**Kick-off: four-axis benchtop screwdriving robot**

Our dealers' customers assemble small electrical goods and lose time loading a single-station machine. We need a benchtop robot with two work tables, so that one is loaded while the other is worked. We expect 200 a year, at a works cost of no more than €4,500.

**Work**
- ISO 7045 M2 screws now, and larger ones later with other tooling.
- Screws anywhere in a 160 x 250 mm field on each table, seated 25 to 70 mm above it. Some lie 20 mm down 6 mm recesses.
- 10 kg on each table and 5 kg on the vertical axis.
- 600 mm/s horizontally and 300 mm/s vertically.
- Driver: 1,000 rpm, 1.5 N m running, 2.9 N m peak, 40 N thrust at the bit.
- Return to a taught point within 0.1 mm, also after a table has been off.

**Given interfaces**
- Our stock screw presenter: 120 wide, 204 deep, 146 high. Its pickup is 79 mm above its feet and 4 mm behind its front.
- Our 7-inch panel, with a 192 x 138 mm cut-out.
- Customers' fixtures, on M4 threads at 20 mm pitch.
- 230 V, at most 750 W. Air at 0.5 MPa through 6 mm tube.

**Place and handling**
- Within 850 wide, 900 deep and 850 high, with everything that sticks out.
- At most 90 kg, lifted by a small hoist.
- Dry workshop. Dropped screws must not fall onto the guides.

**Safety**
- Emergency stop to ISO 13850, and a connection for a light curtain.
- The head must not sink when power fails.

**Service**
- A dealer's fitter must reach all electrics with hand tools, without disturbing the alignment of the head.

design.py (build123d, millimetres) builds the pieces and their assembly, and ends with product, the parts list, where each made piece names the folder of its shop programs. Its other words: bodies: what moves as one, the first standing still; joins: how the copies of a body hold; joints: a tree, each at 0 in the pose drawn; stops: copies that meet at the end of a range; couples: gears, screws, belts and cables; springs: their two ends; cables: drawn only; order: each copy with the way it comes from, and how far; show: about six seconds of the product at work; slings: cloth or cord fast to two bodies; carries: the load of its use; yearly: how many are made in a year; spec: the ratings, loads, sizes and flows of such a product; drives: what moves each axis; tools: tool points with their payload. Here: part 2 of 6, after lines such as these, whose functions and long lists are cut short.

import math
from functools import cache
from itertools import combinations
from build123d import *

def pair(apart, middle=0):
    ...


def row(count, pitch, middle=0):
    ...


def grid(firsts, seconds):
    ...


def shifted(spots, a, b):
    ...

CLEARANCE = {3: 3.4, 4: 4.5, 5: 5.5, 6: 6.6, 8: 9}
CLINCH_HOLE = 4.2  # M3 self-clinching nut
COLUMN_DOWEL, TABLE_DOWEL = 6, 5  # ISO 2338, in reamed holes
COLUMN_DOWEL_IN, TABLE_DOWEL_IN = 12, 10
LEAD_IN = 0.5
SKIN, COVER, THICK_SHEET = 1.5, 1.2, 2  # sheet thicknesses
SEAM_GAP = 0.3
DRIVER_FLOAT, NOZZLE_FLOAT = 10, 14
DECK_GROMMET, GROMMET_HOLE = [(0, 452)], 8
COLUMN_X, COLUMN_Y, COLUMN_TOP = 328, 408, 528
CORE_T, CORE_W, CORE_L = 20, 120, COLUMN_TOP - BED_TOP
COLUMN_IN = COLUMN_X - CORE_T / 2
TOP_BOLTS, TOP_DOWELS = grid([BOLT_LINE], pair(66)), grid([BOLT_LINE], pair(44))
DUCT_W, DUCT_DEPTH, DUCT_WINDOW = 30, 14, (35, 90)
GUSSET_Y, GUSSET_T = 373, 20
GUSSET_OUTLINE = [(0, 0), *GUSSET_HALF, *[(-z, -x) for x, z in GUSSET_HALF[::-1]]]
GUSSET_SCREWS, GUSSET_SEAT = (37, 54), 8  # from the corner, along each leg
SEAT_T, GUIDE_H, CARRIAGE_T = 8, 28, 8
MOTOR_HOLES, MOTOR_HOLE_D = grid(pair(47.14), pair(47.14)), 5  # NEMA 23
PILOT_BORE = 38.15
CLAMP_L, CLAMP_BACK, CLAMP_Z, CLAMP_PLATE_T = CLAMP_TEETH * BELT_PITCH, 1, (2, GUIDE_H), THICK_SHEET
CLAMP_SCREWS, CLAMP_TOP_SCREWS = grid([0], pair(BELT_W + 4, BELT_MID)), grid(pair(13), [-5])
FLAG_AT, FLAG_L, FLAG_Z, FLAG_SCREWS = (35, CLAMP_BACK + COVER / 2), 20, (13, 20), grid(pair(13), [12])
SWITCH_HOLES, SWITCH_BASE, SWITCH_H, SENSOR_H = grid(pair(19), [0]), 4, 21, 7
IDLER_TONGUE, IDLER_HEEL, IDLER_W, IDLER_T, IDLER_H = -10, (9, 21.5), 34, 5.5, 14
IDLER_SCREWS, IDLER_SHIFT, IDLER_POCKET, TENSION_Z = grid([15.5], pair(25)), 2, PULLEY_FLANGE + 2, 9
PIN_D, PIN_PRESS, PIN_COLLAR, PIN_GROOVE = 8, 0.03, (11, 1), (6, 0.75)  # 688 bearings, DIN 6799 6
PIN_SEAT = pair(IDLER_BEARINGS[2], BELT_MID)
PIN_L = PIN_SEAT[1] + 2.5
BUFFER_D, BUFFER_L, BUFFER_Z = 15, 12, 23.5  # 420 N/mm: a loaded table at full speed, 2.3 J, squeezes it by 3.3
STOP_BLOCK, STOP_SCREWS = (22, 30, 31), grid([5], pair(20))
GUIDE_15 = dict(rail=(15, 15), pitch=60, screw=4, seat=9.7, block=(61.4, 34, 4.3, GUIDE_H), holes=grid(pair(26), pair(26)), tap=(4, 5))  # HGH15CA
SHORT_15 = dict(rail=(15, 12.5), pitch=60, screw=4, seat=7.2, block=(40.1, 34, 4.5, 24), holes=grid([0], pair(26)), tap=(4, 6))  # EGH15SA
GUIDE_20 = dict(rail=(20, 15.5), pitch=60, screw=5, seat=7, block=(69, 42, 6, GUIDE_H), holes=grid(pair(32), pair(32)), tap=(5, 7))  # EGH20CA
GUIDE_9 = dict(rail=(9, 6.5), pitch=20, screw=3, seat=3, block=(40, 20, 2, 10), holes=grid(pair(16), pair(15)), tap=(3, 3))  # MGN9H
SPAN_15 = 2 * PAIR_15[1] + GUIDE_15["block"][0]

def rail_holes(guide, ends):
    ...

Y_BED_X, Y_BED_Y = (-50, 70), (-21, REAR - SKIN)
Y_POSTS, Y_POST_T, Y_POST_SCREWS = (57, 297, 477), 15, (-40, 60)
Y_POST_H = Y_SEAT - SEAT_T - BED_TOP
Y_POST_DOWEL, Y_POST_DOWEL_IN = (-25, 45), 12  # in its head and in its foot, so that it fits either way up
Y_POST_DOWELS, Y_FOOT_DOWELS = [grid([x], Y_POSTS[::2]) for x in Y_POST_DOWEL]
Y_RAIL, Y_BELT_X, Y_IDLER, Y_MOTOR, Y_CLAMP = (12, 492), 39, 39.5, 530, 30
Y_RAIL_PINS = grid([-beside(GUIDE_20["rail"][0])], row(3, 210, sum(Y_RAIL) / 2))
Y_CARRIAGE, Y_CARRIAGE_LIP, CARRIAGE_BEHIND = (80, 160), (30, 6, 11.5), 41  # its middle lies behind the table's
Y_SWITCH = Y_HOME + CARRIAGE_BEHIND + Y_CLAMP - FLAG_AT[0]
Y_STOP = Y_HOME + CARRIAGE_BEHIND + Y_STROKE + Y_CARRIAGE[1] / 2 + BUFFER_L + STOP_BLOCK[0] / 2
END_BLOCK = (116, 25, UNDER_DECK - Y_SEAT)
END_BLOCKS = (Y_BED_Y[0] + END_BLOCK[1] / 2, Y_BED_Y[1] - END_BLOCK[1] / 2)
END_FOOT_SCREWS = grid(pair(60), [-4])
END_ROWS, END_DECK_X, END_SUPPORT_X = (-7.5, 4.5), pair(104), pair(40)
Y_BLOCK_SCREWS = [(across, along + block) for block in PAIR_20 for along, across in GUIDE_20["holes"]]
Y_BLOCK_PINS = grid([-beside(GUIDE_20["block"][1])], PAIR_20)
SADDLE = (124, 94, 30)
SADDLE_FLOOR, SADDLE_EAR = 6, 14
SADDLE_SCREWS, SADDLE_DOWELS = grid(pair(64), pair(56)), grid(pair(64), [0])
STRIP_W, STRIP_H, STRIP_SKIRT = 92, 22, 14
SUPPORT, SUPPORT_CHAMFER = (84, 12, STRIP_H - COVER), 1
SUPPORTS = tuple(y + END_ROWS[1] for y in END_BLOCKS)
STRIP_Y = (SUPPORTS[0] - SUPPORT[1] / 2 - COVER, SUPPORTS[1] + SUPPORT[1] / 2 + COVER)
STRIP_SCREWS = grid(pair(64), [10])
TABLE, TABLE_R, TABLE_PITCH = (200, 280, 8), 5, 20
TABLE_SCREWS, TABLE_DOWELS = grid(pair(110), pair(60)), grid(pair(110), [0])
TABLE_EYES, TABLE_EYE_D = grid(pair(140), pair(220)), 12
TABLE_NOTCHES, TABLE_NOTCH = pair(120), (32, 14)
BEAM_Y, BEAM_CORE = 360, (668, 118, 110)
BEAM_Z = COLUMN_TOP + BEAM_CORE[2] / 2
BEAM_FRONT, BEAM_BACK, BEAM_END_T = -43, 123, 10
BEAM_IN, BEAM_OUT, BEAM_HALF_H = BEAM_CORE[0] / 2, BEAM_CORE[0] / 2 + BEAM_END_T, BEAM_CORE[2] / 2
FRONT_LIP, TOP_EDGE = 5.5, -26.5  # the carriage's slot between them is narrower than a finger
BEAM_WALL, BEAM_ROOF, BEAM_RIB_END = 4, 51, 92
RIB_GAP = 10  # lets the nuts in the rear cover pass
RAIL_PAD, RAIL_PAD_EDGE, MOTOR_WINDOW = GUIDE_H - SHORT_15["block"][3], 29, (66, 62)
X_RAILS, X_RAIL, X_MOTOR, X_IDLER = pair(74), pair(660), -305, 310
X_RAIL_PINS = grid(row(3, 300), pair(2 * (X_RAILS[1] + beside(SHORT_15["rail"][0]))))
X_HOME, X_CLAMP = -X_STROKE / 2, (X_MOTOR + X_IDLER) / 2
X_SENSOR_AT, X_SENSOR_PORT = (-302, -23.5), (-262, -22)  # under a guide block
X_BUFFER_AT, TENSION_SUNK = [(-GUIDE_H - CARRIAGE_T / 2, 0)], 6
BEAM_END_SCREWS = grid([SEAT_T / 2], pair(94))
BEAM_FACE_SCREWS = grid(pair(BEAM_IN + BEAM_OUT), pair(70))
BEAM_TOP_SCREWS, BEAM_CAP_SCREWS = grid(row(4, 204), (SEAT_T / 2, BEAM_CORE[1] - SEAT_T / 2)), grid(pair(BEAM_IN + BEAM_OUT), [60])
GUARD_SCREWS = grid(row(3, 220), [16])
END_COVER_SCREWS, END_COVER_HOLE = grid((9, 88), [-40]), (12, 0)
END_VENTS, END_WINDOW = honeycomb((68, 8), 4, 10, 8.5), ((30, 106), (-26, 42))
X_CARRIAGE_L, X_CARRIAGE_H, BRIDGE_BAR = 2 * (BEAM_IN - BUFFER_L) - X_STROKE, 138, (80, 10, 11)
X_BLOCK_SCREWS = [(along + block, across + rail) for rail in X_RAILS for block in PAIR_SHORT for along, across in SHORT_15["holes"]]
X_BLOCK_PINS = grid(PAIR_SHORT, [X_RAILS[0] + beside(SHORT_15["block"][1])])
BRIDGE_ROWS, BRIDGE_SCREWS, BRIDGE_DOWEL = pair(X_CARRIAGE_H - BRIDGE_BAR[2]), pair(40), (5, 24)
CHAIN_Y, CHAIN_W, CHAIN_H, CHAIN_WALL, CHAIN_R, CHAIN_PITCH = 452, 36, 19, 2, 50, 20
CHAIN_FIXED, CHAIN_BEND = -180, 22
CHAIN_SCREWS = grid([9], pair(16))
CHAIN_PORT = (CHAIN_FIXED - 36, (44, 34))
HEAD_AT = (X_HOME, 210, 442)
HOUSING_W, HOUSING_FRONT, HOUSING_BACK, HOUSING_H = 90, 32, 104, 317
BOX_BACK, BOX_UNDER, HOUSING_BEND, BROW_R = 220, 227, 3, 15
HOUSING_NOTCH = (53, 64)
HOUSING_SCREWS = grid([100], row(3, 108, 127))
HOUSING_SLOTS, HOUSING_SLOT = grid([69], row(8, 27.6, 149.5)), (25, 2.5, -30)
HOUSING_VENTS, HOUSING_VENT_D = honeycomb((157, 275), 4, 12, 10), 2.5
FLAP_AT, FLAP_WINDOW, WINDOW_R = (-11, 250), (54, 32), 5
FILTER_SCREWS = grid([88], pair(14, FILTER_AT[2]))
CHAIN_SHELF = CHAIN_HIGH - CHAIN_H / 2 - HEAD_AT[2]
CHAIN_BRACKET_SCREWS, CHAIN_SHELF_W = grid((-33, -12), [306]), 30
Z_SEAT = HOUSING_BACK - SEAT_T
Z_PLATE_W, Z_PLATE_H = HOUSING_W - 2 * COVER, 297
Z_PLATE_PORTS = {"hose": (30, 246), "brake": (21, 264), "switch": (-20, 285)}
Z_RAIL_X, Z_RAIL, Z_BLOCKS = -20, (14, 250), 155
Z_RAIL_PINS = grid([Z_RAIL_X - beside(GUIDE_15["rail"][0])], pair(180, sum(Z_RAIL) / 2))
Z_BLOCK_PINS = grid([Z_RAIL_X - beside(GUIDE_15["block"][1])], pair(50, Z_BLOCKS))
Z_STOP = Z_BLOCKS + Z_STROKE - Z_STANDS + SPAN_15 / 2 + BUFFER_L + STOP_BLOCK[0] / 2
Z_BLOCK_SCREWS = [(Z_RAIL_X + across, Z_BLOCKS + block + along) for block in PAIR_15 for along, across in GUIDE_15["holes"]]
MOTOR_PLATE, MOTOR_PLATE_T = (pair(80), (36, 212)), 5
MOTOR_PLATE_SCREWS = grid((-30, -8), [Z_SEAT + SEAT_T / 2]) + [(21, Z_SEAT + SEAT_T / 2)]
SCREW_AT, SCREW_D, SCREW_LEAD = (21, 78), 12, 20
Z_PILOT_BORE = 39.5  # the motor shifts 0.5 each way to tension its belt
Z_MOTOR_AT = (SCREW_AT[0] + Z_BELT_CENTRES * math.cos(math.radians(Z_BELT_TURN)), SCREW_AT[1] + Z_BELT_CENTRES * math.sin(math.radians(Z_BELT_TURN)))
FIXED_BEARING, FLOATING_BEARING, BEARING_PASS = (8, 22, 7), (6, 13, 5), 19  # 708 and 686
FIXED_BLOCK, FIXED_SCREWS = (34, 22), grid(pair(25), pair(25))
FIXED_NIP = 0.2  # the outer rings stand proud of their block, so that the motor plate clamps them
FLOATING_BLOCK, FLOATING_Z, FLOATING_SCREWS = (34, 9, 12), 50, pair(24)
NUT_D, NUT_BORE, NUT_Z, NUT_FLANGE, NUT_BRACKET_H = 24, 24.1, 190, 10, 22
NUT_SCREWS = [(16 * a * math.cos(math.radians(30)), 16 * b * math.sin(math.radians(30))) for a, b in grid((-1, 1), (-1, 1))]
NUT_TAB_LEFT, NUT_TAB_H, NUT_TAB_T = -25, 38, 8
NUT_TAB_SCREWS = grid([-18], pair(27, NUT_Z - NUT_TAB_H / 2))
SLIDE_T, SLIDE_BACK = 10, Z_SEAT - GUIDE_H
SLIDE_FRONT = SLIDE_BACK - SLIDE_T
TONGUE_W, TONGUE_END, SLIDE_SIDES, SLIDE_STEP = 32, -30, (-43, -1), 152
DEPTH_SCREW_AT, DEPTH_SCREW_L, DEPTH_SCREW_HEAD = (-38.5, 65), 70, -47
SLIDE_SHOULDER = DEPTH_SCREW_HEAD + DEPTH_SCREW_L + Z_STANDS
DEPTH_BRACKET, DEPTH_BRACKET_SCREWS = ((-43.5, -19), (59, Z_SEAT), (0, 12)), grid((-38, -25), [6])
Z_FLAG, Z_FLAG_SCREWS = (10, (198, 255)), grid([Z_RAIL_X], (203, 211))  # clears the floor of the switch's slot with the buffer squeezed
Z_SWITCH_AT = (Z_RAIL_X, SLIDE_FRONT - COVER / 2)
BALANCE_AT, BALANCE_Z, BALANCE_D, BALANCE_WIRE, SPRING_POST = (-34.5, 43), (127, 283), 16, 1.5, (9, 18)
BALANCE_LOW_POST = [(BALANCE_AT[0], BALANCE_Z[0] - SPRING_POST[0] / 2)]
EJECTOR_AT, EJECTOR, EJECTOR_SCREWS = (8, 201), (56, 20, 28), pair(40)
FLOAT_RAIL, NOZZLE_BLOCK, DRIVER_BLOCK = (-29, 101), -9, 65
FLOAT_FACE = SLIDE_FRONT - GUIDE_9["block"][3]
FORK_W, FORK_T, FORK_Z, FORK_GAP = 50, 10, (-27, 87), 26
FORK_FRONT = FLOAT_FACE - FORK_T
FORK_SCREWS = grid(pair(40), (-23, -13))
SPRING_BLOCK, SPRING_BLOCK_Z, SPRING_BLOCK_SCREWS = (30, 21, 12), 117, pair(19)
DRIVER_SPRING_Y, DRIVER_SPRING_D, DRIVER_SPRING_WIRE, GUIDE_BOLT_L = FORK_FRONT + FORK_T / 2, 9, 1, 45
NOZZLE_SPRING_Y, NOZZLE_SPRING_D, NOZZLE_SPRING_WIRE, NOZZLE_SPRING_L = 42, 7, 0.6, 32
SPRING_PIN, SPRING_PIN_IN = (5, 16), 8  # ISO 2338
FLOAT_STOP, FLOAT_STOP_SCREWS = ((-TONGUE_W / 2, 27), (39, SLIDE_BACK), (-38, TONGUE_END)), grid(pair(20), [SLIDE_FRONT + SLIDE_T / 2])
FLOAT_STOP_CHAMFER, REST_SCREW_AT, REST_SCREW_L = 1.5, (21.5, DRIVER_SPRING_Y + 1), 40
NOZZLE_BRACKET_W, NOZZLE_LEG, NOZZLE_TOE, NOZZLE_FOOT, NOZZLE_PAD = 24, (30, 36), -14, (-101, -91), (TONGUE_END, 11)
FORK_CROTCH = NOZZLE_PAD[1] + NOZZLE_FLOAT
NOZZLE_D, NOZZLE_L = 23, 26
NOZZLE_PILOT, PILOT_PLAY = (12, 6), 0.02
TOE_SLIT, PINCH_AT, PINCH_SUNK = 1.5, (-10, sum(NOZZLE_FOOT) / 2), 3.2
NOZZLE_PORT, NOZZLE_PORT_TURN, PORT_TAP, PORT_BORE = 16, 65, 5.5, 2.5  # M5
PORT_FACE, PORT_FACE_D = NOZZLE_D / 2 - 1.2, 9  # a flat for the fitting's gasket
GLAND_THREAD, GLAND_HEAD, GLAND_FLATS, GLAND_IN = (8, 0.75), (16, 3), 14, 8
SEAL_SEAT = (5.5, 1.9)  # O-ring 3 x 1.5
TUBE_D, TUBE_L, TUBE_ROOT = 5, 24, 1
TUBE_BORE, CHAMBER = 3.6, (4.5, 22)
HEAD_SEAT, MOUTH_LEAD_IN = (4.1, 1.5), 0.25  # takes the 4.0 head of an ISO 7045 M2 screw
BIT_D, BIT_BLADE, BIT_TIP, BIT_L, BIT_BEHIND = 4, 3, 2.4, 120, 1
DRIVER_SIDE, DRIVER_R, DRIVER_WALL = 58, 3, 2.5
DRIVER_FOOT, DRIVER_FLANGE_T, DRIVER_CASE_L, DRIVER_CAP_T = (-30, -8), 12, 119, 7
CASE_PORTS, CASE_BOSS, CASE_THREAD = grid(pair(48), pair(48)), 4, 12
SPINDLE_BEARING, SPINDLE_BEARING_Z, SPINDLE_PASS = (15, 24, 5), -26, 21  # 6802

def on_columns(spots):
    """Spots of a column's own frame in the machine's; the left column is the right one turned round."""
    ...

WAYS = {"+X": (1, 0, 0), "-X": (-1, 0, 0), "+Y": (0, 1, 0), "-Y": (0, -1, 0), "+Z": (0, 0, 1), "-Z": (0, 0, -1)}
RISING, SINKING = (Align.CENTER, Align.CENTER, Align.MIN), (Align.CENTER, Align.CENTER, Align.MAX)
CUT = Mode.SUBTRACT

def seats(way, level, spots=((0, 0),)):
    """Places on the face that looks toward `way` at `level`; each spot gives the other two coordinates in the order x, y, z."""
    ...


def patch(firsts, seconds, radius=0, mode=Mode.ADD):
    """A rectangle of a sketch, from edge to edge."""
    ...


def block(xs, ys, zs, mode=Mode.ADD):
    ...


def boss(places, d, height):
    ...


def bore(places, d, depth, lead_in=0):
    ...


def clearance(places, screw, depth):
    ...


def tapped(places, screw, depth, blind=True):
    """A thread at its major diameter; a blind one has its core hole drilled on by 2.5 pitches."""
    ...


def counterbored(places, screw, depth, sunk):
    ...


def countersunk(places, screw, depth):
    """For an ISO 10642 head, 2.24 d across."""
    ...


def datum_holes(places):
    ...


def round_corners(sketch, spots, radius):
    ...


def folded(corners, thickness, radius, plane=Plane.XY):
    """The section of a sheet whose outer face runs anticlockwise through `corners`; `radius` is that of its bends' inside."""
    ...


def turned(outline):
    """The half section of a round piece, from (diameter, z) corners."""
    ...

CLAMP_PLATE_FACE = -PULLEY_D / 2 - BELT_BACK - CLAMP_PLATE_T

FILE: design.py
def make_clamp_plate():
    with BuildPart() as plate:
        with BuildSketch(Plane.XZ.offset(-CLAMP_PLATE_FACE)):
            patch(pair(CLAMP_L), (CLAMP_Z[0], CLAMP_Z[1] - SEAM_GAP), 1.5)
        extrude(amount=-CLAMP_PLATE_T)
        clearance(seats("-Y", CLAMP_PLATE_FACE, CLAMP_SCREWS), 3, CLAMP_PLATE_T)
    return plate.part


def make_home_flag():
    """On the back of a Y axis's clamp; its blade enters the home switch."""
    with BuildPart() as flag:
        with BuildSketch(Plane.XZ.offset(-CLAMP_BACK)):
            patch(pair(CLAMP_L), (FLAG_SCREWS[0][1] - 4, FLAG_Z[1]), 1)
            patch((0, FLAG_AT[0] + FLAG_L / 2), FLAG_Z, 1)
        extrude(amount=-COVER)
        clearance(seats("-Y", CLAMP_BACK, FLAG_SCREWS), 3, COVER)
    return flag.part


def make_idler_block():
    """Slides under two screws as the tension bolt draws it outward."""
    with BuildPart() as slider:
        with BuildSketch():
            patch((IDLER_TONGUE, IDLER_HEEL[1]), pair(IDLER_W))
        extrude(amount=IDLER_T)
        with BuildSketch(Plane.XY.offset(IDLER_T)):
            patch(IDLER_HEEL, pair(IDLER_W))
            Circle(IDLER_POCKET / 2, mode=CUT)
        extrude(amount=IDLER_H - IDLER_T)
        with BuildSketch():
            with Locations(*IDLER_SCREWS):
                SlotCenterToCenter(2 * IDLER_SHIFT, CLEARANCE[4])
        extrude(amount=IDLER_H, mode=CUT)
        bore(seats("+Z", IDLER_T), PIN_D, IDLER_T, LEAD_IN)
        tapped(seats("+X", IDLER_HEEL[1], [(0, TENSION_Z)]), 5, IDLER_HEEL[1] - IDLER_HEEL[0], blind=False)
    return slider.part


def make_idler_pin():
    shank, (collar, _), (groove, width) = PIN_D + PIN_PRESS, PIN_COLLAR, PIN_GROOVE
    with BuildPart() as pin:
        revolve(turned([(0, 0), (shank - 1, 0), (shank, LEAD_IN), (shank, IDLER_T), (collar, IDLER_T), (collar, PIN_SEAT[0]), (PIN_D, PIN_SEAT[0]),
                        (PIN_D, PIN_SEAT[1]), (groove, PIN_SEAT[1]), (groove, PIN_SEAT[1] + width), (PIN_D, PIN_SEAT[1] + width),
                        (PIN_D, PIN_L - LEAD_IN), (PIN_D - 1, PIN_L), (0, PIN_L)]), Axis.Z)
    return pin.part


STOP_SUNK = 8


def make_stop_block():
    """Stands past a rail's end and carries a buffer; its heel takes the tipping load."""
    with BuildPart() as stop:
        with BuildSketch():
            Rectangle(*STOP_BLOCK[:2])
        extrude(amount=STOP_BLOCK[2])
        counterbored(seats("+Z", STOP_BLOCK[2], STOP_SCREWS), 4, STOP_BLOCK[2], STOP_SUNK)
        tapped(seats("+X", STOP_BLOCK[0] / 2, [(0, BUFFER_Z)]), 4, 10)
    return stop.part


# Y axes


def swapped(spots):
    """Spots of a belt axis's frame in a Y axis's, where the belt's x points to the front."""
    return [(across, -along) for along, across in spots]


def make_y_bed():
    with BuildPart() as bed:
        with BuildSketch():
            patch(Y_BED_X, Y_BED_Y)
        extrude(amount=-SEAT_T)
        bore(seats("+Z", 0, [(Y_BELT_X, Y_MOTOR)]), PILOT_BORE, SEAT_T, LEAD_IN)
        tapped(seats("+Z", 0, grid([0], rail_holes(GUIDE_20, Y_RAIL))), 5, SEAT_T, blind=False)
        m4 = shifted(MOTOR_HOLES, Y_BELT_X, Y_MOTOR) + shifted(swapped(IDLER_SCREWS), Y_BELT_X, Y_IDLER) + shifted(swapped(STOP_SCREWS), 0, Y_STOP)
        tapped(seats("+Z", 0, m4), 4, SEAT_T, blind=False)
        tapped(seats("+Z", 0, shifted(swapped(SWITCH_HOLES), Y_BELT_X + FLAG_AT[1], Y_SWITCH)), 3, SEAT_T, blind=False)
        datum_holes(seats("+Z", 0, Y_RAIL_PINS))
        bore(seats("+Z", 0, Y_POST_DOWELS), COLUMN_DOWEL, SEAT_T)
        clearance(seats("+Z", 0, grid(Y_POST_SCREWS, Y_POSTS)), 6, SEAT_T)
        clearance(seats("+Z", 0, [spot for y in END_BLOCKS for spot in shifted(END_FOOT_SCREWS, 0, y)]), 5, SEAT_T)
    return bed.part


def make_y_post():
    with BuildPart() as upright:
        with BuildSketch():
            patch(Y_BED_X, pair(Y_POST_T))
        extrude(amount=Y_POST_H)
        tapped(seats("+Z", Y_POST_H, grid(Y_POST_SCREWS, [0])) + seats("-Z", 0, grid(Y_POST_SCREWS, [0])), 6, 15)
        bore(seats("+Z", Y_POST_H, [(Y_POST_DOWEL[0], 0)]) + seats("-Z", 0, [(Y_POST_DOWEL[1], 0)]), COLUMN_DOWEL, Y_POST_DOWEL_IN)
    return upright.part


def make_y_end_block():
    """Bears the deck; at the front it takes the buffer and the tension bolt, at the rear the panel's screw."""
    wide, deep, high = END_BLOCK
    with BuildPart() as end:
        with BuildSketch():
            Rectangle(wide, deep)
        extrude(amount=high)
        tapped(seats("+Z", high, grid(END_DECK_X, END_ROWS)), 3, 8)
        tapped(seats("+Z", high, grid(END_SUPPORT_X, END_ROWS[1:])), 4, 10)
        tapped(seats("-Z", 0, END_FOOT_SCREWS), 5, 10)
        tapped(seats("+Y", deep / 2, [(0, BUFFER_Z)]), 4, 10)
        clearance(seats("+Y", deep / 2, [(Y_BELT_X, TENSION_Z)]), 5, deep)
    return end.part


HEAD_SUNK, BLOCK_SCREW_SUNK = 4.4, 5.2  # take an M4 and an M5 cap head
SADDLE_SPOTS, SADDLE_DOWEL_SPOTS = shifted(SADDLE_SCREWS, 0, -CARRIAGE_BEHIND), shifted(SADDLE_DOWELS, 0, -CARRIAGE_BEHIND)
Y_CLAMP_SPOTS = shifted(swapped(CLAMP_TOP_SCREWS), Y_BELT_X, Y_CLAMP)


def make_y_carriage():
    """A lip at each end meets the buffer, clear of the guide blocks' end caps."""
    wide, thick, drop = Y_CARRIAGE_LIP
    end = Y_CARRIAGE[1] / 2
    with BuildPart() as carriage:
        with BuildSketch():
            RectangleRounded(*Y_CARRIAGE, 3)
        extrude(amount=CARRIAGE_T)
        for side in (-1, 1):
            block(pair(wide), (side * (end - thick), side * end), (-drop, 0))
        counterbored(seats("+Z", CARRIAGE_T, Y_BLOCK_SCREWS), 5, CARRIAGE_T, BLOCK_SCREW_SUNK)
        counterbored(seats("+Z", CARRIAGE_T, Y_CLAMP_SPOTS), 4, CARRIAGE_T, HEAD_SUNK)
        tapped(seats("+Z", CARRIAGE_T, SADDLE_SPOTS), 5, CARRIAGE_T, blind=False)
        bore(seats("+Z", CARRIAGE_T, SADDLE_DOWEL_SPOTS), TABLE_DOWEL, CARRIAGE_T)
        datum_holes(seats("-Z", 0, Y_BLOCK_PINS))
    return carriage.part


def make_saddle():
    """Passes under the cover strip and rises on both sides of it to the table."""
    wide, long, high = SADDLE
    with BuildPart() as saddle:
        with BuildSketch(Plane.XZ):
            patch(pair(wide), (0, high))
            patch(pair(wide - 2 * SADDLE_EAR), (SADDLE_FLOOR, high), mode=CUT)
        extrude(amount=long / 2, both=True)
        clearance(seats("+Z", SADDLE_FLOOR, SADDLE_SCREWS), 5, SADDLE_FLOOR)
        bore(seats("+Z", SADDLE_FLOOR, SADDLE_DOWELS), TABLE_DOWEL, SADDLE_FLOOR)
        tapped(seats("+Z", high, TABLE_SCREWS), 5, 12)
        bore(seats("+Z", high, TABLE_DOWELS), TABLE_DOWEL, TABLE_DOWEL_IN)
    return saddle.part


TABLE_SUNK = 5


def make_table():
    wide, long, thick = TABLE
    notch_x = wide / 2 - TABLE_NOTCH[0]
    holes = [(x, y) for x, y in grid(row(10, TABLE_PITCH), row(14, TABLE_PITCH))
             if min(math.dist((x, y), spot) for spot in TABLE_SCREWS + TABLE_EYES) > 9 and not (x > notch_x and min(abs(y - n) for n in TABLE_NOTCHES) < 12)]
    with BuildPart() as table:
        with BuildSketch():
            RectangleRounded(wide, long, TABLE_R)
            with Locations(*grid([wide / 2], TABLE_NOTCHES)):
                SlotOverall(2 * TABLE_NOTCH[0], TABLE_NOTCH[1], mode=CUT)
        extrude(amount=thick)
        tapped(seats("+Z", thick, holes), 4, thick, blind=False)
        bore(seats("+Z", thick, TABLE_EYES), TABLE_EYE_D, thick)
        bore(seats("+Z", thick, TABLE_DOWELS), TABLE_DOWEL, thick)
        counterbored(seats("+Z", thick, TABLE_SCREWS), 5, thick, TABLE_SUNK)
    return table.part


def make_strip_support():
    wide, deep, high = SUPPORT
    with BuildPart() as support:
        block(pair(wide), pair(deep), (0, high))
        chamfer(support.edges().group_by(Axis.Z)[-1], SUPPORT_CHAMFER)
        counterbored(seats("+Z", high, grid(END_SUPPORT_X, [0])), 4, high, HEAD_SUNK)
        tapped(seats("+Z", high), 3, 8)
        tapped(seats("-Y", -deep / 2, STRIP_SCREWS), 4, deep, blind=False)
    return support.part


def make_cover_strip():
    """Covers the deck's slot: skirts along its sides, caps at its ends."""
    (front, rear), half, bend = STRIP_Y, STRIP_W / 2, 2 * COVER
    skirt = STRIP_H - STRIP_SKIRT
    with BuildPart() as strip:
        sides = [(half, skirt), (half, STRIP_H), (-half, STRIP_H), (-half, skirt)]
        extrude(folded(sides, COVER, COVER, Plane.XZ.offset(-front - bend)), rear - front - 2 * bend, dir=WAYS["+Y"])
        caps = [(rear, SEAM_GAP), (rear, STRIP_H), (front, STRIP_H), (front, SEAM_GAP)]
        extrude(folded(caps, COVER, COVER, Plane.YZ), half - bend, both=True)
        clearance(seats("-Y", front, STRIP_SCREWS) + seats("+Y", rear, STRIP_SCREWS), 4, COVER)
        clearance(seats("+Z", STRIP_H, grid([0], SUPPORTS)), 3, COVER)
    return strip.part


# Beam and X axis


def on_beam(spots):
    """Spots of the machine's plan in the beam's."""
    return shifted(spots, 0, -BEAM_Y)


GUSSET_SPOTS = grid([x for reach in GUSSET_SCREWS for x in pair(2 * (COLUMN_IN - reach))], [GUSSET_Y])
BEAM_DUCT = pair(DUCT_W, COLUMN_Y - BEAM_Y)


def beam_section(skim=0):
    """A closed box: a thick web with a pad for each rail, two ribs in the floor for the columns' bolts, and one on the roof for the cover; `skim` is the stock on pads and foot."""
    deep, under = BEAM_CORE[1], -BEAM_HALF_H - skim
    with BuildSketch(Plane.YZ) as section:
        patch((0, deep), (under, BEAM_ROOF))
        for zs in ((under, -RAIL_PAD_EDGE), (RAIL_PAD_EDGE, BEAM_HALF_H)):
            patch((-RAIL_PAD - skim, SEAT_T), zs)
        patch((deep - SEAT_T, deep), (BEAM_ROOF, BEAM_HALF_H))
        patch((SEAT_T, deep - BEAM_WALL), (SEAT_T - BEAM_HALF_H, BEAM_ROOF - BEAM_WALL), 0.5, CUT)
        for ys in (BEAM_DUCT, (BEAM_RIB_END, deep - BEAM_WALL)):
            patch(ys, (BEAM_WALL - BEAM_HALF_H, 0), 2, CUT)
    return section.sketch


def make_beam_core():
    """Its roof is open over the columns' bolts and under the chain, its back behind the motor."""
    long, deep, _ = BEAM_CORE
    with BuildPart() as core:
        extrude(beam_section(), long / 2, both=True)
        with BuildSketch(Plane.XY.offset(-BEAM_HALF_H)):
            for side in (-1, 1):
                patch((side * COLUMN_IN, side * BEAM_OUT), BEAM_DUCT, 6)
        extrude(amount=SEAT_T, mode=CUT)
        with BuildSketch(Plane.XY.offset(BEAM_ROOF)):
            for side in (-1, 1):
                patch((side * COLUMN_IN, side * BEAM_OUT), (SEAT_T + 0.5, BEAM_RIB_END), 6)
            with Locations((CHAIN_PORT[0], CHAIN_Y - BEAM_Y)):
                RectangleRounded(*CHAIN_PORT[1], 6)
        extrude(amount=-BEAM_WALL, mode=CUT)
        with BuildSketch(Plane.XZ.offset(-deep)):
            patch((-BEAM_OUT, MOTOR_WINDOW[0] - BEAM_IN), pair(MOTOR_WINDOW[1]), 6)
        extrude(amount=BEAM_WALL, mode=CUT)
        block(pair(RIB_GAP, CHAIN_FIXED + CHAIN_SCREWS[0][0]), (deep - SEAT_T, deep), (BEAM_ROOF, BEAM_HALF_H), CUT)
        bore(seats("-Y", 0, [(X_MOTOR, 0)]), PILOT_BORE, SEAT_T, LEAD_IN)
        tapped(seats("-Y", -RAIL_PAD, grid(rail_holes(SHORT_15, X_RAIL), X_RAILS)), 4, RAIL_PAD + SEAT_T, blind=False)
        datum_holes(seats("-Y", -RAIL_PAD, X_RAIL_PINS))
        tapped(seats("-Y", 0, shifted(MOTOR_HOLES, X_MOTOR, 0) + shifted(IDLER_SCREWS, X_IDLER, 0)), 4, SEAT_T, blind=False)
        tapped(seats("-Y", 0, shifted(SWITCH_HOLES, *X_SENSOR_AT)), 3, SEAT_T, blind=False)
        bore(seats("-Y", 0, [X_SENSOR_PORT]), GROMMET_HOLE, SEAT_T)
        clearance(seats("-Z", -BEAM_HALF_H, on_beam(on_columns(TOP_BOLTS))), 8, SEAT_T)
        bore(seats("-Z", -BEAM_HALF_H, on_beam(on_columns(TOP_DOWELS))), COLUMN_DOWEL, SEAT_T)
        tapped(seats("-Z", -BEAM_HALF_H, on_beam(GUSSET_SPOTS)), 6, SEAT_T, blind=False)
        tapped(seats("+X", BEAM_IN, BEAM_END_SCREWS) + seats("-X", -BEAM_IN, BEAM_END_SCREWS), 4, 11)
        tapped(seats("+Z", BEAM_HALF_H, BEAM_TOP_SCREWS), 3, 7)
        tapped(seats("-Z", -BEAM_HALF_H, GUARD_SCREWS), 3, SEAT_T, blind=False)
    return core.part


def beam_end(side):
    """Carries a buffer, the right one the tension bolt too; x = 0 is its middle."""
    out, way = side * BEAM_END_T / 2, "+X" if side > 0 else "-X"
    front, back = BEAM_FRONT + COVER, BEAM_BACK - COVER
    with BuildPart() as plate:
        with BuildSketch(Plane.YZ):
            patch((front, back), pair(2 * BEAM_HALF_H), 2)
            patch(*END_WINDOW, 8, CUT)
        extrude(amount=BEAM_END_T / 2, both=True)
        countersunk(seats(way, out, BEAM_END_SCREWS), 4, BEAM_END_T)
        tapped(seats(way, out, END_COVER_SCREWS + X_BUFFER_AT), 4, BEAM_END_T, blind=False)
        if side > 0:
            counterbored(seats(way, out, [(-TENSION_Z, 0)]), 5, BEAM_END_T, TENSION_SUNK)
        edge = [(0, z) for _, z in BEAM_FACE_SCREWS[:2]]
        tapped(seats("-Y", front, edge) + seats("+Y", back, edge), 4, 8)
        tapped(seats("+Z", BEAM_HALF_H, [(0, BEAM_CAP_SCREWS[0][1])]), 3, 7)
    return plate.part


def make_left_beam_end():
    return beam_end(-1)


def make_right_beam_end():
    return beam_end(1)


BEAM_SKIN = BEAM_HALF_H + COVER


def make_beam_front_cover():
    lip = BEAM_FRONT + FRONT_LIP
    with BuildPart() as cover:
        corners = [(lip, BEAM_SKIN), (BEAM_FRONT, BEAM_SKIN), (BEAM_FRONT, -BEAM_SKIN), (lip, -BEAM_SKIN)]
        extrude(folded(corners, COVER, COVER, Plane.YZ), BEAM_OUT, both=True)
        clearance(seats("-Y", BEAM_FRONT, BEAM_FACE_SCREWS), 4, COVER)
    return cover.part


CHAIN_FIXED_SPOTS = shifted(CHAIN_SCREWS, CHAIN_FIXED, CHAIN_Y)


def make_beam_rear_cover():
    with BuildPart() as cover:
        corners = [(COLUMN_Y + CORE_W / 2 + 2 - BEAM_Y, -BEAM_SKIN), (BEAM_BACK, -BEAM_SKIN), (BEAM_BACK, BEAM_SKIN), (TOP_EDGE, BEAM_SKIN)]
        extrude(folded(corners, COVER, COVER, Plane.YZ), BEAM_OUT, both=True)
        with BuildSketch(Plane.XY.offset(BEAM_SKIN)):
            with Locations((CHAIN_PORT[0], CHAIN_Y - BEAM_Y)):
                RectangleRounded(*CHAIN_PORT[1], WINDOW_R)
        extrude(amount=-COVER, mode=CUT)
        clearance(seats("+Y", BEAM_BACK, BEAM_FACE_SCREWS), 4, COVER)
        clearance(seats("+Z", BEAM_SKIN, BEAM_TOP_SCREWS + BEAM_CAP_SCREWS), 3, COVER)
        bore(seats("+Z", BEAM_SKIN, on_beam(CHAIN_FIXED_SPOTS)), CLINCH_HOLE, COVER)
    return cover.part


def make_belt_guard():
    """Closes the beam from below, but for the carriage's slot."""
    with BuildPart() as guard:
        with BuildSketch(Plane.XY.offset(-BEAM_HALF_H)):
            patch(pair(2 * (COLUMN_IN - 1)), (TOP_EDGE, -2))
            patch(pair(2 * (COLUMN_IN - GUSSET_OUTLINE[1][0] - 2)), (TOP_EDGE, 24))
        extrude(amount=-COVER)
        clearance(seats("-Z", -BEAM_SKIN, GUARD_SCREWS), 3, COVER)
    return guard.part


def make_beam_end_cover():
    with BuildPart() as cover:
        with BuildSketch(Plane.YZ):
            patch((BEAM_FRONT, BEAM_BACK), pair(2 * BEAM_SKIN), 2 * COVER)
        extrude(amount=COVER / 2, both=True)
        clearance(seats("+X", COVER / 2, END_COVER_SCREWS), 4, COVER)
        bore(seats("+X", COVER / 2, [END_COVER_HOLE]), 5.5, COVER)
        bore(seats("+X", COVER / 2, END_VENTS), 2, COVER)
    return cover.part


X_CLAMP_SPOTS = [(X_CLAMP - along, -across) for along, across in CLAMP_TOP_SCREWS]
X_BRIDGE_SPOTS, X_BRIDGE_DOWELS = grid(BRIDGE_SCREWS, BRIDGE_ROWS), grid([0], BRIDGE_ROWS)


def make_x_carriage():
    """Runs behind the front cover, and stands out above and below it."""
    with BuildPart() as carriage:
        with BuildSketch():
            RectangleRounded(X_CARRIAGE_L, X_CARRIAGE_H, 2)
        extrude(amount=CARRIAGE_T)
        clearance(seats("+Z", CARRIAGE_T, X_BLOCK_SCREWS), 4, CARRIAGE_T)
        clearance(seats("+Z", CARRIAGE_T, X_BRIDGE_SPOTS), 5, CARRIAGE_T)
        bore(seats("+Z", CARRIAGE_T, X_BRIDGE_DOWELS), BRIDGE_DOWEL[0], CARRIAGE_T)
        datum_holes(seats("-Z", 0, X_BLOCK_PINS))
        counterbored(seats("+Z", CARRIAGE_T, X_CLAMP_SPOTS), 4, CARRIAGE_T, HEAD_SUNK)
    return carriage.part


def make_bridge_bar():
    """Links the carriage to the head, round the front cover; its dowel stands into both."""
    with BuildPart() as bar:
        Box(*BRIDGE_BAR)
        clearance(seats("-Y", -BRIDGE_BAR[1] / 2, grid(BRIDGE_SCREWS, [0])), 5, BRIDGE_BAR[1])
        bore(seats("-Y", -BRIDGE_BAR[1] / 2), BRIDGE_DOWEL[0], BRIDGE_BAR[1])
    return bar.part


# Z axis

HEAD_BRIDGE_SPOTS, HEAD_BRIDGE_DOWELS = (shifted(spots, 0, BEAM_Z - HEAD_AT[2]) for spots in (X_BRIDGE_SPOTS, X_BRIDGE_DOWELS))
FLOATING_SPOTS = grid([SCREW_AT[0] + x for x in FLOATING_SCREWS], [FLOATING_Z + FLOATING_BLOCK[2] / 2])
Z_STOP_SPOTS = [(Z_RAIL_X + across, Z_STOP - along) for along, across in STOP_SCREWS]
MOTOR_PLATE_TOP = Z_PLATE_H + MOTOR_PLATE_T
EJECTOR_SPOTS = shifted(grid(EJECTOR_SCREWS, [0]), *EJECTOR_AT)


def make_z_back_plate():
    with BuildPart() as plate:
        with BuildSketch(Plane.XZ.offset(-HOUSING_BACK)):
            patch(pair(Z_PLATE_W), (0, Z_PLATE_H))
        extrude(amount=SEAT_T)
        tapped(seats("+Y", HOUSING_BACK, grid([Z_RAIL_X], rail_holes(GUIDE_15, Z_RAIL)) + Z_STOP_SPOTS), 4, SEAT_T, blind=False)
        tapped(seats("+Y", HOUSING_BACK, HEAD_BRIDGE_SPOTS), 5, SEAT_T, blind=False)
        bore(seats("+Y", HOUSING_BACK, HEAD_BRIDGE_DOWELS), BRIDGE_DOWEL[0], SEAT_T)
        datum_holes(seats("-Y", Z_SEAT, Z_RAIL_PINS))
        countersunk(seats("+Y", HOUSING_BACK, FLOATING_SPOTS + DEPTH_BRACKET_SCREWS), 4, SEAT_T)
        bore(seats("+Y", HOUSING_BACK, Z_PLATE_PORTS.values()), 12.5, SEAT_T, LEAD_IN)
        tapped(seats("+X", Z_PLATE_W / 2, HOUSING_SCREWS) + seats("-X", -Z_PLATE_W / 2, HOUSING_SCREWS), 4, 8)
        tapped(seats("+Z", Z_PLATE_H, MOTOR_PLATE_SCREWS), 4, 9)
    return plate.part


def make_z_motor_plate():
    """Carries the motor, the screw's fixed bearings, the home switch, the balance spring and the ejector."""
    with BuildPart() as plate:
        with BuildSketch(Plane.XY.offset(Z_PLATE_H)):
            patch(*MOTOR_PLATE, 4)
        extrude(amount=MOTOR_PLATE_T)
        bore(seats("+Z", MOTOR_PLATE_TOP, [Z_MOTOR_AT]), Z_PILOT_BORE, MOTOR_PLATE_T, LEAD_IN)
        bore(seats("+Z", MOTOR_PLATE_TOP, [SCREW_AT]), BEARING_PASS, MOTOR_PLATE_T)
        tapped(seats("+Z", MOTOR_PLATE_TOP, shifted(MOTOR_HOLES, *Z_MOTOR_AT) + [BALANCE_AT]), 4, MOTOR_PLATE_T, blind=False)
        tapped(seats("+Z", MOTOR_PLATE_TOP, shifted(SWITCH_HOLES, *Z_SWITCH_AT)), 3, MOTOR_PLATE_T, blind=False)
        countersunk(seats("+Z", MOTOR_PLATE_TOP, MOTOR_PLATE_SCREWS + shifted(FIXED_SCREWS, *SCREW_AT)), 4, MOTOR_PLATE_T)
        clearance(seats("+Z", MOTOR_PLATE_TOP, EJECTOR_SPOTS), 3, MOTOR_PLATE_T)
    return plate.part

def make_fixed_bearing_block():
    """Holds the screw's bearings, and carries the brake below them."""
    side, high = FIXED_BLOCK
    with BuildPart() as housing:
        with BuildSketch():
            RectangleRounded(side, side, 3)
        extrude(amount=-high)
        bore(seats("+Z", 0), FIXED_BEARING[1], 2 * FIXED_BEARING[2] - FIXED_NIP, LEAD_IN)
        bore(seats("+Z", 0), BEARING_PASS, high)
        tapped(seats("+Z", 0, FIXED_SCREWS), 4, 9)
        tapped(seats("-Z", -high, FIXED_SCREWS), 3, 6)
    return housing.part


def make_floating_bearing_block():
    wide, front, high = FLOATING_BLOCK
    back = Z_SEAT - SCREW_AT[1]
    with BuildPart() as housing:
        with BuildSketch():
            patch(pair(wide), (-front, back))
        extrude(amount=high)
        bore(seats("+Z", high), FLOATING_BEARING[1], FLOATING_BEARING[2] + 1, LEAD_IN)
        bore(seats("+Z", high), 11, high)
        tapped(seats("+Y", back, grid(FLOATING_SCREWS, [high / 2])), 4, 10)
    return housing.part


def make_nut_bracket():
    """Bears on the slide's edge, and is screwed to its face by a tall tab."""
    edge, right, under = SLIDE_SIDES[1], SCREW_AT[0] + 20, NUT_Z - NUT_BRACKET_H
    with BuildPart() as bracket:
        with BuildSketch(Plane.XZ.offset(-SLIDE_FRONT)) as outline:
            patch((NUT_TAB_LEFT, right), (under, NUT_Z))
            patch((NUT_TAB_LEFT, edge - 9), (NUT_Z - NUT_TAB_H, NUT_Z))
            round_corners(outline, [(edge - 9, under)], 8.2)
        extrude(amount=NUT_TAB_T)
        block((edge, right), (SLIDE_FRONT, Z_SEAT - 2), (under, NUT_Z))
        bore(seats("+Z", NUT_Z, [SCREW_AT]), NUT_BORE, NUT_BRACKET_H, LEAD_IN)
        tapped(seats("+Z", NUT_Z, shifted(NUT_SCREWS, *SCREW_AT)), 4, 9)
        clearance(seats("+Y", SLIDE_FRONT, NUT_TAB_SCREWS), 5, NUT_TAB_T)
    return bracket.part


SPRING_BLOCK_SPOTS = grid(SPRING_BLOCK_SCREWS, [SPRING_BLOCK_Z + SPRING_BLOCK[2] / 2])


def make_z_slide():
    """Its shoulder meets the depth screw; its tongue carries the float rail."""
    (left, right), half, top = SLIDE_SIDES, TONGUE_W / 2, Z_BLOCKS + SPAN_15 / 2
    corners = [(-half, TONGUE_END), (half, TONGUE_END), (half, SLIDE_STEP), (right, SLIDE_STEP), (right, top), (left, top), (left, SLIDE_SHOULDER), (-half, SLIDE_SHOULDER)]
    with BuildPart() as slide:
        with BuildSketch(Plane.XZ.offset(-SLIDE_BACK)) as outline:
            Polygon(*corners, align=None)
            round_corners(outline, (corners[3], corners[7]), 6)
        extrude(amount=SLIDE_T)
        counterbored(seats("-Y", SLIDE_FRONT, Z_BLOCK_SCREWS), 4, SLIDE_T, HEAD_SUNK)
        tapped(seats("-Y", SLIDE_FRONT, grid([0], rail_holes(GUIDE_9, FLOAT_RAIL)) + Z_FLAG_SCREWS), 3, SLIDE_T, blind=False)
        tapped(seats("-Y", SLIDE_FRONT, SPRING_BLOCK_SPOTS + BALANCE_LOW_POST), 4, SLIDE_T, blind=False)
        tapped(seats("-Y", SLIDE_FRONT, NUT_TAB_SCREWS), 5, SLIDE_T, blind=False)
        tapped(seats("-Z", TONGUE_END, FLOAT_STOP_SCREWS), 4, 10)
        datum_holes(seats("+Y", SLIDE_BACK, Z_BLOCK_PINS))
    return slide.part


def make_depth_bracket():
    with BuildPart() as bracket:
        block(*DEPTH_BRACKET)
        tapped(seats("+Z", DEPTH_BRACKET[2][1], [DEPTH_SCREW_AT]), 6, DEPTH_BRACKET[2][1], blind=False)
        tapped(seats("+Y", Z_SEAT, DEPTH_BRACKET_SCREWS), 4, 10)
    return bracket.part


def make_z_flag():
    with BuildPart() as flag:
        with BuildSketch(Plane.XZ.offset(-SLIDE_FRONT)):
            patch(pair(Z_FLAG[0], Z_RAIL_X), Z_FLAG[1], 1)
        extrude(amount=COVER)
        clearance(seats("+Y", SLIDE_FRONT, Z_FLAG_SCREWS), 3, COVER)
    return flag.part


def coil(d, wire, length):
    """The room that a spring takes up; its coils and hooks are left off"""
    with BuildPart() as spring:
        Cylinder(d / 2, length, align=RISING)
        bore(seats("+Z", length), d - 2 * wire, length)
    return spring.part


def make_balance_spring():
    return coil(BALANCE_D, BALANCE_WIRE, BALANCE_Z[1] - BALANCE_Z[0])


def make_driver_spring():
    return coil(DRIVER_SPRING_D, DRIVER_SPRING_WIRE, SPRING_BLOCK_Z - FORK_Z[1])


def make_nozzle_spring():
    return coil(NOZZLE_SPRING_D, NOZZLE_SPRING_WIRE, NOZZLE_SPRING_L)


def make_z_housing():
    """Front and both sides of the head; the left side runs on over the beam."""
    half = HOUSING_W / 2
    side = [(HOUSING_FRONT, 0), (HOUSING_BACK, 0), (HOUSING_BACK, BOX_UNDER), (BOX_BACK, BOX_UNDER), (BOX_BACK, HOUSING_H), (HOUSING_FRONT, HOUSING_H)]
    with BuildPart() as housing:
        corners = [(-half, BOX_BACK), (-half, HOUSING_FRONT), (half, HOUSING_FRONT), (half, HOUSING_BACK)]
        extrude(folded(corners, COVER, HOUSING_BEND - COVER), HOUSING_H, dir=WAYS["+Z"])
        with BuildSketch(Plane.YZ) as outline:
            Polygon(*side, align=None)
            round_corners(outline, side[5:], BROW_R)
            round_corners(outline, (side[2], side[4]), HOUSING_BEND)
            patch((HOUSING_FRONT, HOUSING_FRONT + HOUSING_BEND), (HOUSING_H - BROW_R, HOUSING_H), mode=CUT)
        extrude(amount=half, both=True, mode=Mode.INTERSECT)
        with BuildSketch(Plane.XZ.offset(-HOUSING_FRONT)):
            RectangleRounded(HOUSING_NOTCH[0], 2 * HOUSING_NOTCH[1], 3)
        extrude(amount=-COVER, mode=CUT)
        with BuildSketch(Plane.YZ):
            with Locations(*HOUSING_SLOTS):
                SlotOverall(*HOUSING_SLOT[:2], rotation=HOUSING_SLOT[2])
            with Locations(*HOUSING_VENTS):
                Circle(HOUSING_VENT_D / 2)
            with Locations(*HOUSING_SCREWS):
                Circle(CLEARANCE[4] / 2)
        extrude(amount=half, both=True, mode=CUT)
        bore(seats("-X", -half, FILTER_SCREWS), CLINCH_HOLE, COVER)
    return housing.part


def make_z_housing_side():
    """The right side's part over the beam, butt welded on: the brake can't fold two such legs."""
    with BuildPart() as side:
        with BuildSketch(Plane.YZ.offset(HOUSING_W / 2)) as outline:
            patch((HOUSING_BACK, BOX_BACK), (BOX_UNDER, HOUSING_H))
            round_corners(outline, [(BOX_BACK, HOUSING_H)], HOUSING_BEND)
            with Locations(*HOUSING_VENTS):
                Circle(HOUSING_VENT_D / 2, mode=CUT)
        extrude(amount=-COVER)
    return side.part


def make_z_housing_top():
    """Brow, roof and rear flap, welded in between the housing's sides."""
    half, middle = HOUSING_W / 2 - COVER, (HOUSING_FRONT + BOX_BACK) / 2
    with BuildPart() as top:
        brow = [(middle, HOUSING_H), (HOUSING_FRONT, HOUSING_H), (HOUSING_FRONT, HOUSING_H - 2 * BROW_R)]
        extrude(folded(brow, COVER, BROW_R - COVER, Plane.YZ), half, both=True)
        block(pair(HOUSING_W), (0, middle), (0, HOUSING_H - BROW_R), CUT)
        extrude(folded([(BOX_BACK, BOX_UNDER), (BOX_BACK, HOUSING_H), (middle, HOUSING_H)], COVER, HOUSING_BEND - COVER, Plane.YZ), half, both=True)
        with BuildSketch(Plane.XZ.offset(-BOX_BACK)):
            with Locations(FLAP_AT):
                RectangleRounded(*FLAP_WINDOW, WINDOW_R)
        extrude(amount=COVER, mode=CUT)
        bore(seats("+Y", BOX_BACK, CHAIN_BRACKET_SCREWS), CLINCH_HOLE, COVER)
    return top.part


CHAIN_MOVING_SPOTS = shifted(CHAIN_SCREWS, 0, CHAIN_Y - HEAD_AT[1])


def make_chain_bracket():
    """A shelf for the chain's moving end, and an ear that guards the cables."""
    left, top, reach = -HOUSING_W / 2, HOUSING_H - 4, CHAIN_Y - HEAD_AT[1] + CHAIN_W / 2
    under = CHAIN_SHELF - THICK_SHEET
    with BuildPart() as bracket:
        ear = [(left, BOX_BACK + 33), (left, BOX_BACK), (CHAIN_SHELF_W, BOX_BACK)]
        extrude(folded(ear, THICK_SHEET, THICK_SHEET, Plane.XY.offset(under + 2 * THICK_SHEET)), top - under - 2 * THICK_SHEET, dir=WAYS["+Z"])
        with BuildSketch(Plane.YZ.offset(left)):
            Polygon((BOX_BACK + 10, under + 2 * THICK_SHEET), (BOX_BACK + 33, under + 2 * THICK_SHEET), (BOX_BACK + 33, top - 8), align=None)
        extrude(amount=THICK_SHEET, mode=CUT)
        extrude(folded([(BOX_BACK, top), (BOX_BACK, under), (reach, under)], THICK_SHEET, THICK_SHEET, Plane.YZ), CHAIN_SHELF_W, dir=WAYS["+X"])
        clearance(seats("-Y", BOX_BACK, CHAIN_BRACKET_SCREWS), 3, THICK_SHEET)
        bore(seats("+Z", CHAIN_SHELF, CHAIN_MOVING_SPOTS), CLINCH_HOLE, THICK_SHEET)
    return bracket.part


# Floating driver and nozzle


def on_float_block(z):
    return [(across, z + along) for along, across in GUIDE_9["holes"]]


FORK_SUNK, PAD_SUNK, FORK_RELIEF = 4.5, 4.5, 7
GUIDE_BOLT_TIP = SPRING_BLOCK_Z + SPRING_BLOCK[2] - GUIDE_BOLT_L


def make_driver_fork():
    """Straddles the nozzle bracket and carries the driver's foot."""
    with BuildPart() as fork:
        with BuildSketch(Plane.XZ.offset(-FLOAT_FACE)) as outline:
            patch(pair(FORK_W), FORK_Z)
            patch(pair(FORK_GAP), (FORK_Z[0], FORK_CROTCH), mode=CUT)
            with Locations(*grid(pair(FORK_GAP - FORK_RELIEF), [FORK_CROTCH])):
                Circle(FORK_RELIEF / 2, mode=CUT)
            round_corners(outline, grid(pair(FORK_W), FORK_Z[1:]), 8)
        extrude(amount=FORK_T)
        counterbored(seats("-Y", FORK_FRONT, on_float_block(DRIVER_BLOCK)), 3, FORK_T, FORK_SUNK)
        clearance(seats("-Y", FORK_FRONT, FORK_SCREWS), 4, FORK_T)
        clearance(seats("+Z", FORK_Z[1], [(0, DRIVER_SPRING_Y)]), 5, FORK_Z[1] - GUIDE_BOLT_TIP + DRIVER_FLOAT)
        bore(seats("-Z", FORK_CROTCH, [(0, NOZZLE_SPRING_Y)]), SPRING_PIN[0], SPRING_PIN_IN)
    return fork.part


def make_spring_block():
    wide, deep, high = SPRING_BLOCK
    with BuildPart() as abutment:
        block(pair(wide), (SLIDE_FRONT - deep, SLIDE_FRONT), (SPRING_BLOCK_Z, SPRING_BLOCK_Z + high))
        tapped(seats("+Z", SPRING_BLOCK_Z + high, [(0, DRIVER_SPRING_Y)]), 5, high, blind=False)
        counterbored(seats("-Y", SLIDE_FRONT - deep, SPRING_BLOCK_SPOTS), 4, deep, HEAD_SUNK)
    return abutment.part


def make_float_stop():
    """The nozzle bracket rests on it, and the fork on the screw in its lug."""
    thick = TONGUE_END - FLOAT_STOP[2][0]
    with BuildPart() as stop:
        block(*FLOAT_STOP)
        chamfer(stop.edges().group_by(Axis.Z)[-1], FLOAT_STOP_CHAMFER)
        clearance(seats("+Z", TONGUE_END, FLOAT_STOP_SCREWS), 4, thick)
        tapped(seats("+Z", TONGUE_END, [REST_SCREW_AT]), 4, thick, blind=False)
    return stop.part


def make_nozzle_bracket():
    """A screw draws its slit toe shut on the nozzle's pilot."""
    (front, back), (under, top), (low, high) = NOZZLE_LEG, NOZZLE_FOOT, NOZZLE_PAD
    corners = [(NOZZLE_TOE, under), (back, under), (back, low), (FLOAT_FACE, low), (FLOAT_FACE, high), (front, high), (front, top), (NOZZLE_TOE, top)]
    with BuildPart() as bracket:
        with BuildSketch(Plane.YZ) as outline:
            Polygon(*corners, align=None)
            round_corners(outline, (corners[2], corners[6]), 5.2)
            round_corners(outline, (corners[0], corners[1], corners[7]), 1.5)
        extrude(amount=NOZZLE_BRACKET_W / 2, both=True)
        counterbored(seats("-Y", front, on_float_block(NOZZLE_BLOCK)), 3, FLOAT_FACE - front, PAD_SUNK)
        bore(seats("+Z", high, [(0, NOZZLE_SPRING_Y)]), NOZZLE_SPRING_D + 0.6, NOZZLE_SPRING_L - NOZZLE_FLOAT)
        bore(seats("-Z", under), NOZZLE_PILOT[0], top - under, LEAD_IN)
        block(pair(TOE_SLIT), (NOZZLE_TOE, 0), NOZZLE_FOOT, CUT)
        counterbored(seats("+X", NOZZLE_BRACKET_W / 2, [PINCH_AT]), 3, NOZZLE_BRACKET_W / 2, PINCH_SUNK)
        tapped(seats("-X", -NOZZLE_BRACKET_W / 2, [PINCH_AT]), 3, NOZZLE_BRACKET_W / 2, blind=False)
    return bracket.part


GLAND_L = NOZZLE_FOOT[1] - NOZZLE_FOOT[0] + GLAND_IN
GLAND_BORE, GLAND_TIP, GLAND_TAP = BIT_D + 0.2, GLAND_THREAD[0] - 1.2, GLAND_IN + 1.2
GLAND_CORE_END, GLAND_THREAD_L = GLAND_TAP + 2 * GLAND_THREAD[1], GLAND_IN + NOZZLE_PILOT[1] + 2
GLAND_NOSE = GLAND_L - GLAND_IN + GLAND_CORE_END - 0.6


def make_nozzle_gland():
    """Draws the nozzle's shoulder up to its bracket and retains the seal; the bit is changed through it. z = 0 is under its head."""
    d, (head, high) = GLAND_THREAD[0], GLAND_HEAD
    with BuildPart() as gland:
        revolve(turned([(GLAND_BORE, -GLAND_NOSE), (GLAND_TIP, -GLAND_NOSE), (GLAND_TIP, -GLAND_L), (d, (d - GLAND_TIP) / 2 - GLAND_L), (d, 0), (head, 0),
                        (head, high - LEAD_IN), (head - 1, high), (GLAND_BORE, high)]), Axis.Z)
        for side in (-1, 1):
            block((side * GLAND_FLATS / 2, side * head), pair(head), (0, high), CUT)
    return gland.part


def make_nozzle():
    """The vacuum chamber round the bit, and the tube in whose mouth the screw's head seats; its pilot keeps it centred when it is refitted. z = 0 is its shoulder."""
    pilot, top = NOZZLE_PILOT
    with BuildPart() as nozzle:
        Cylinder(NOZZLE_D / 2, NOZZLE_L, align=SINKING)
        chamfer(nozzle.edges().filter_by(GeomType.CIRCLE), LEAD_IN)
        boss(seats("+Z", 0), pilot - PILOT_PLAY, top)
        chamfer(nozzle.edges().filter_by(GeomType.CIRCLE).group_by(Axis.Z)[-1], LEAD_IN)
        fillet(nozzle.edges().filter_by(GeomType.CIRCLE).group_by(Axis.Z)[-3].sort_by(SortBy.RADIUS)[0], LEAD_IN)
        boss(seats("-Z", -NOZZLE_L), TUBE_D, TUBE_L)
        fillet(nozzle.edges().filter_by(GeomType.CIRCLE).group_by(Axis.Z)[1].sort_by(SortBy.RADIUS)[0], TUBE_ROOT)
        bore(seats("+Z", top), GLAND_THREAD[0], top + GLAND_TAP)
        bore(seats("+Z", 0), GLAND_THREAD[0] - GLAND_THREAD[1], GLAND_CORE_END)
        bore(seats("+Z", 0), SEAL_SEAT[0], GLAND_CORE_END + SEAL_SEAT[1])
        bore(seats("+Z", 0), *CHAMBER)
        bore(seats("+Z", 0), TUBE_BORE, NOZZLE_L + TUBE_L)
        bore(seats("-Z", -NOZZLE_L - TUBE_L), *HEAD_SEAT, MOUTH_LEAD_IN)
        port = seats("+X", PORT_FACE, [(0, -NOZZLE_PORT)])
        bore(seats("+X", NOZZLE_D / 2, [(0, -NOZZLE_PORT)]), PORT_FACE_D, NOZZLE_D / 2 - PORT_FACE)
        tapped(port, 5, PORT_TAP)
        bore(port, PORT_BORE, PORT_FACE)
    return nozzle.part


SPINDLE_BEARING_TOP = SPINDLE_BEARING_Z + 2 * SPINDLE_BEARING[2]
FOOT_SUNK, FLANGE_SUNK, CAP_SUNK = 4, 5, 3.5


def make_driver_foot():
    """Holds the spindle's bearings; two lugs reach back to the fork."""
    under, top = DRIVER_FOOT
    with BuildPart() as foot:
        with BuildSketch(Plane.XY.offset(under)) as outline:
            Rectangle(DRIVER_SIDE, DRIVER_SIDE)
            round_corners(outline, grid(pair(DRIVER_SIDE), [-DRIVER_SIDE / 2]), DRIVER_R)
            for side in (-1, 1):
                patch((side * FORK_GAP / 2, side * FORK_W / 2), (0, FORK_FRONT))
        extrude(amount=top - under)
        bore(seats("+Z", top), SPINDLE_BEARING[1], top - SPINDLE_BEARING_Z, LEAD_IN)
        bore(seats("+Z", top), SPINDLE_PASS, top - under)
        counterbored(seats("-Z", under, CASE_PORTS), 3, top - under, FOOT_SUNK)
        tapped(seats("+Y", FORK_FRONT, FORK_SCREWS), 4, 8)
    return foot.part
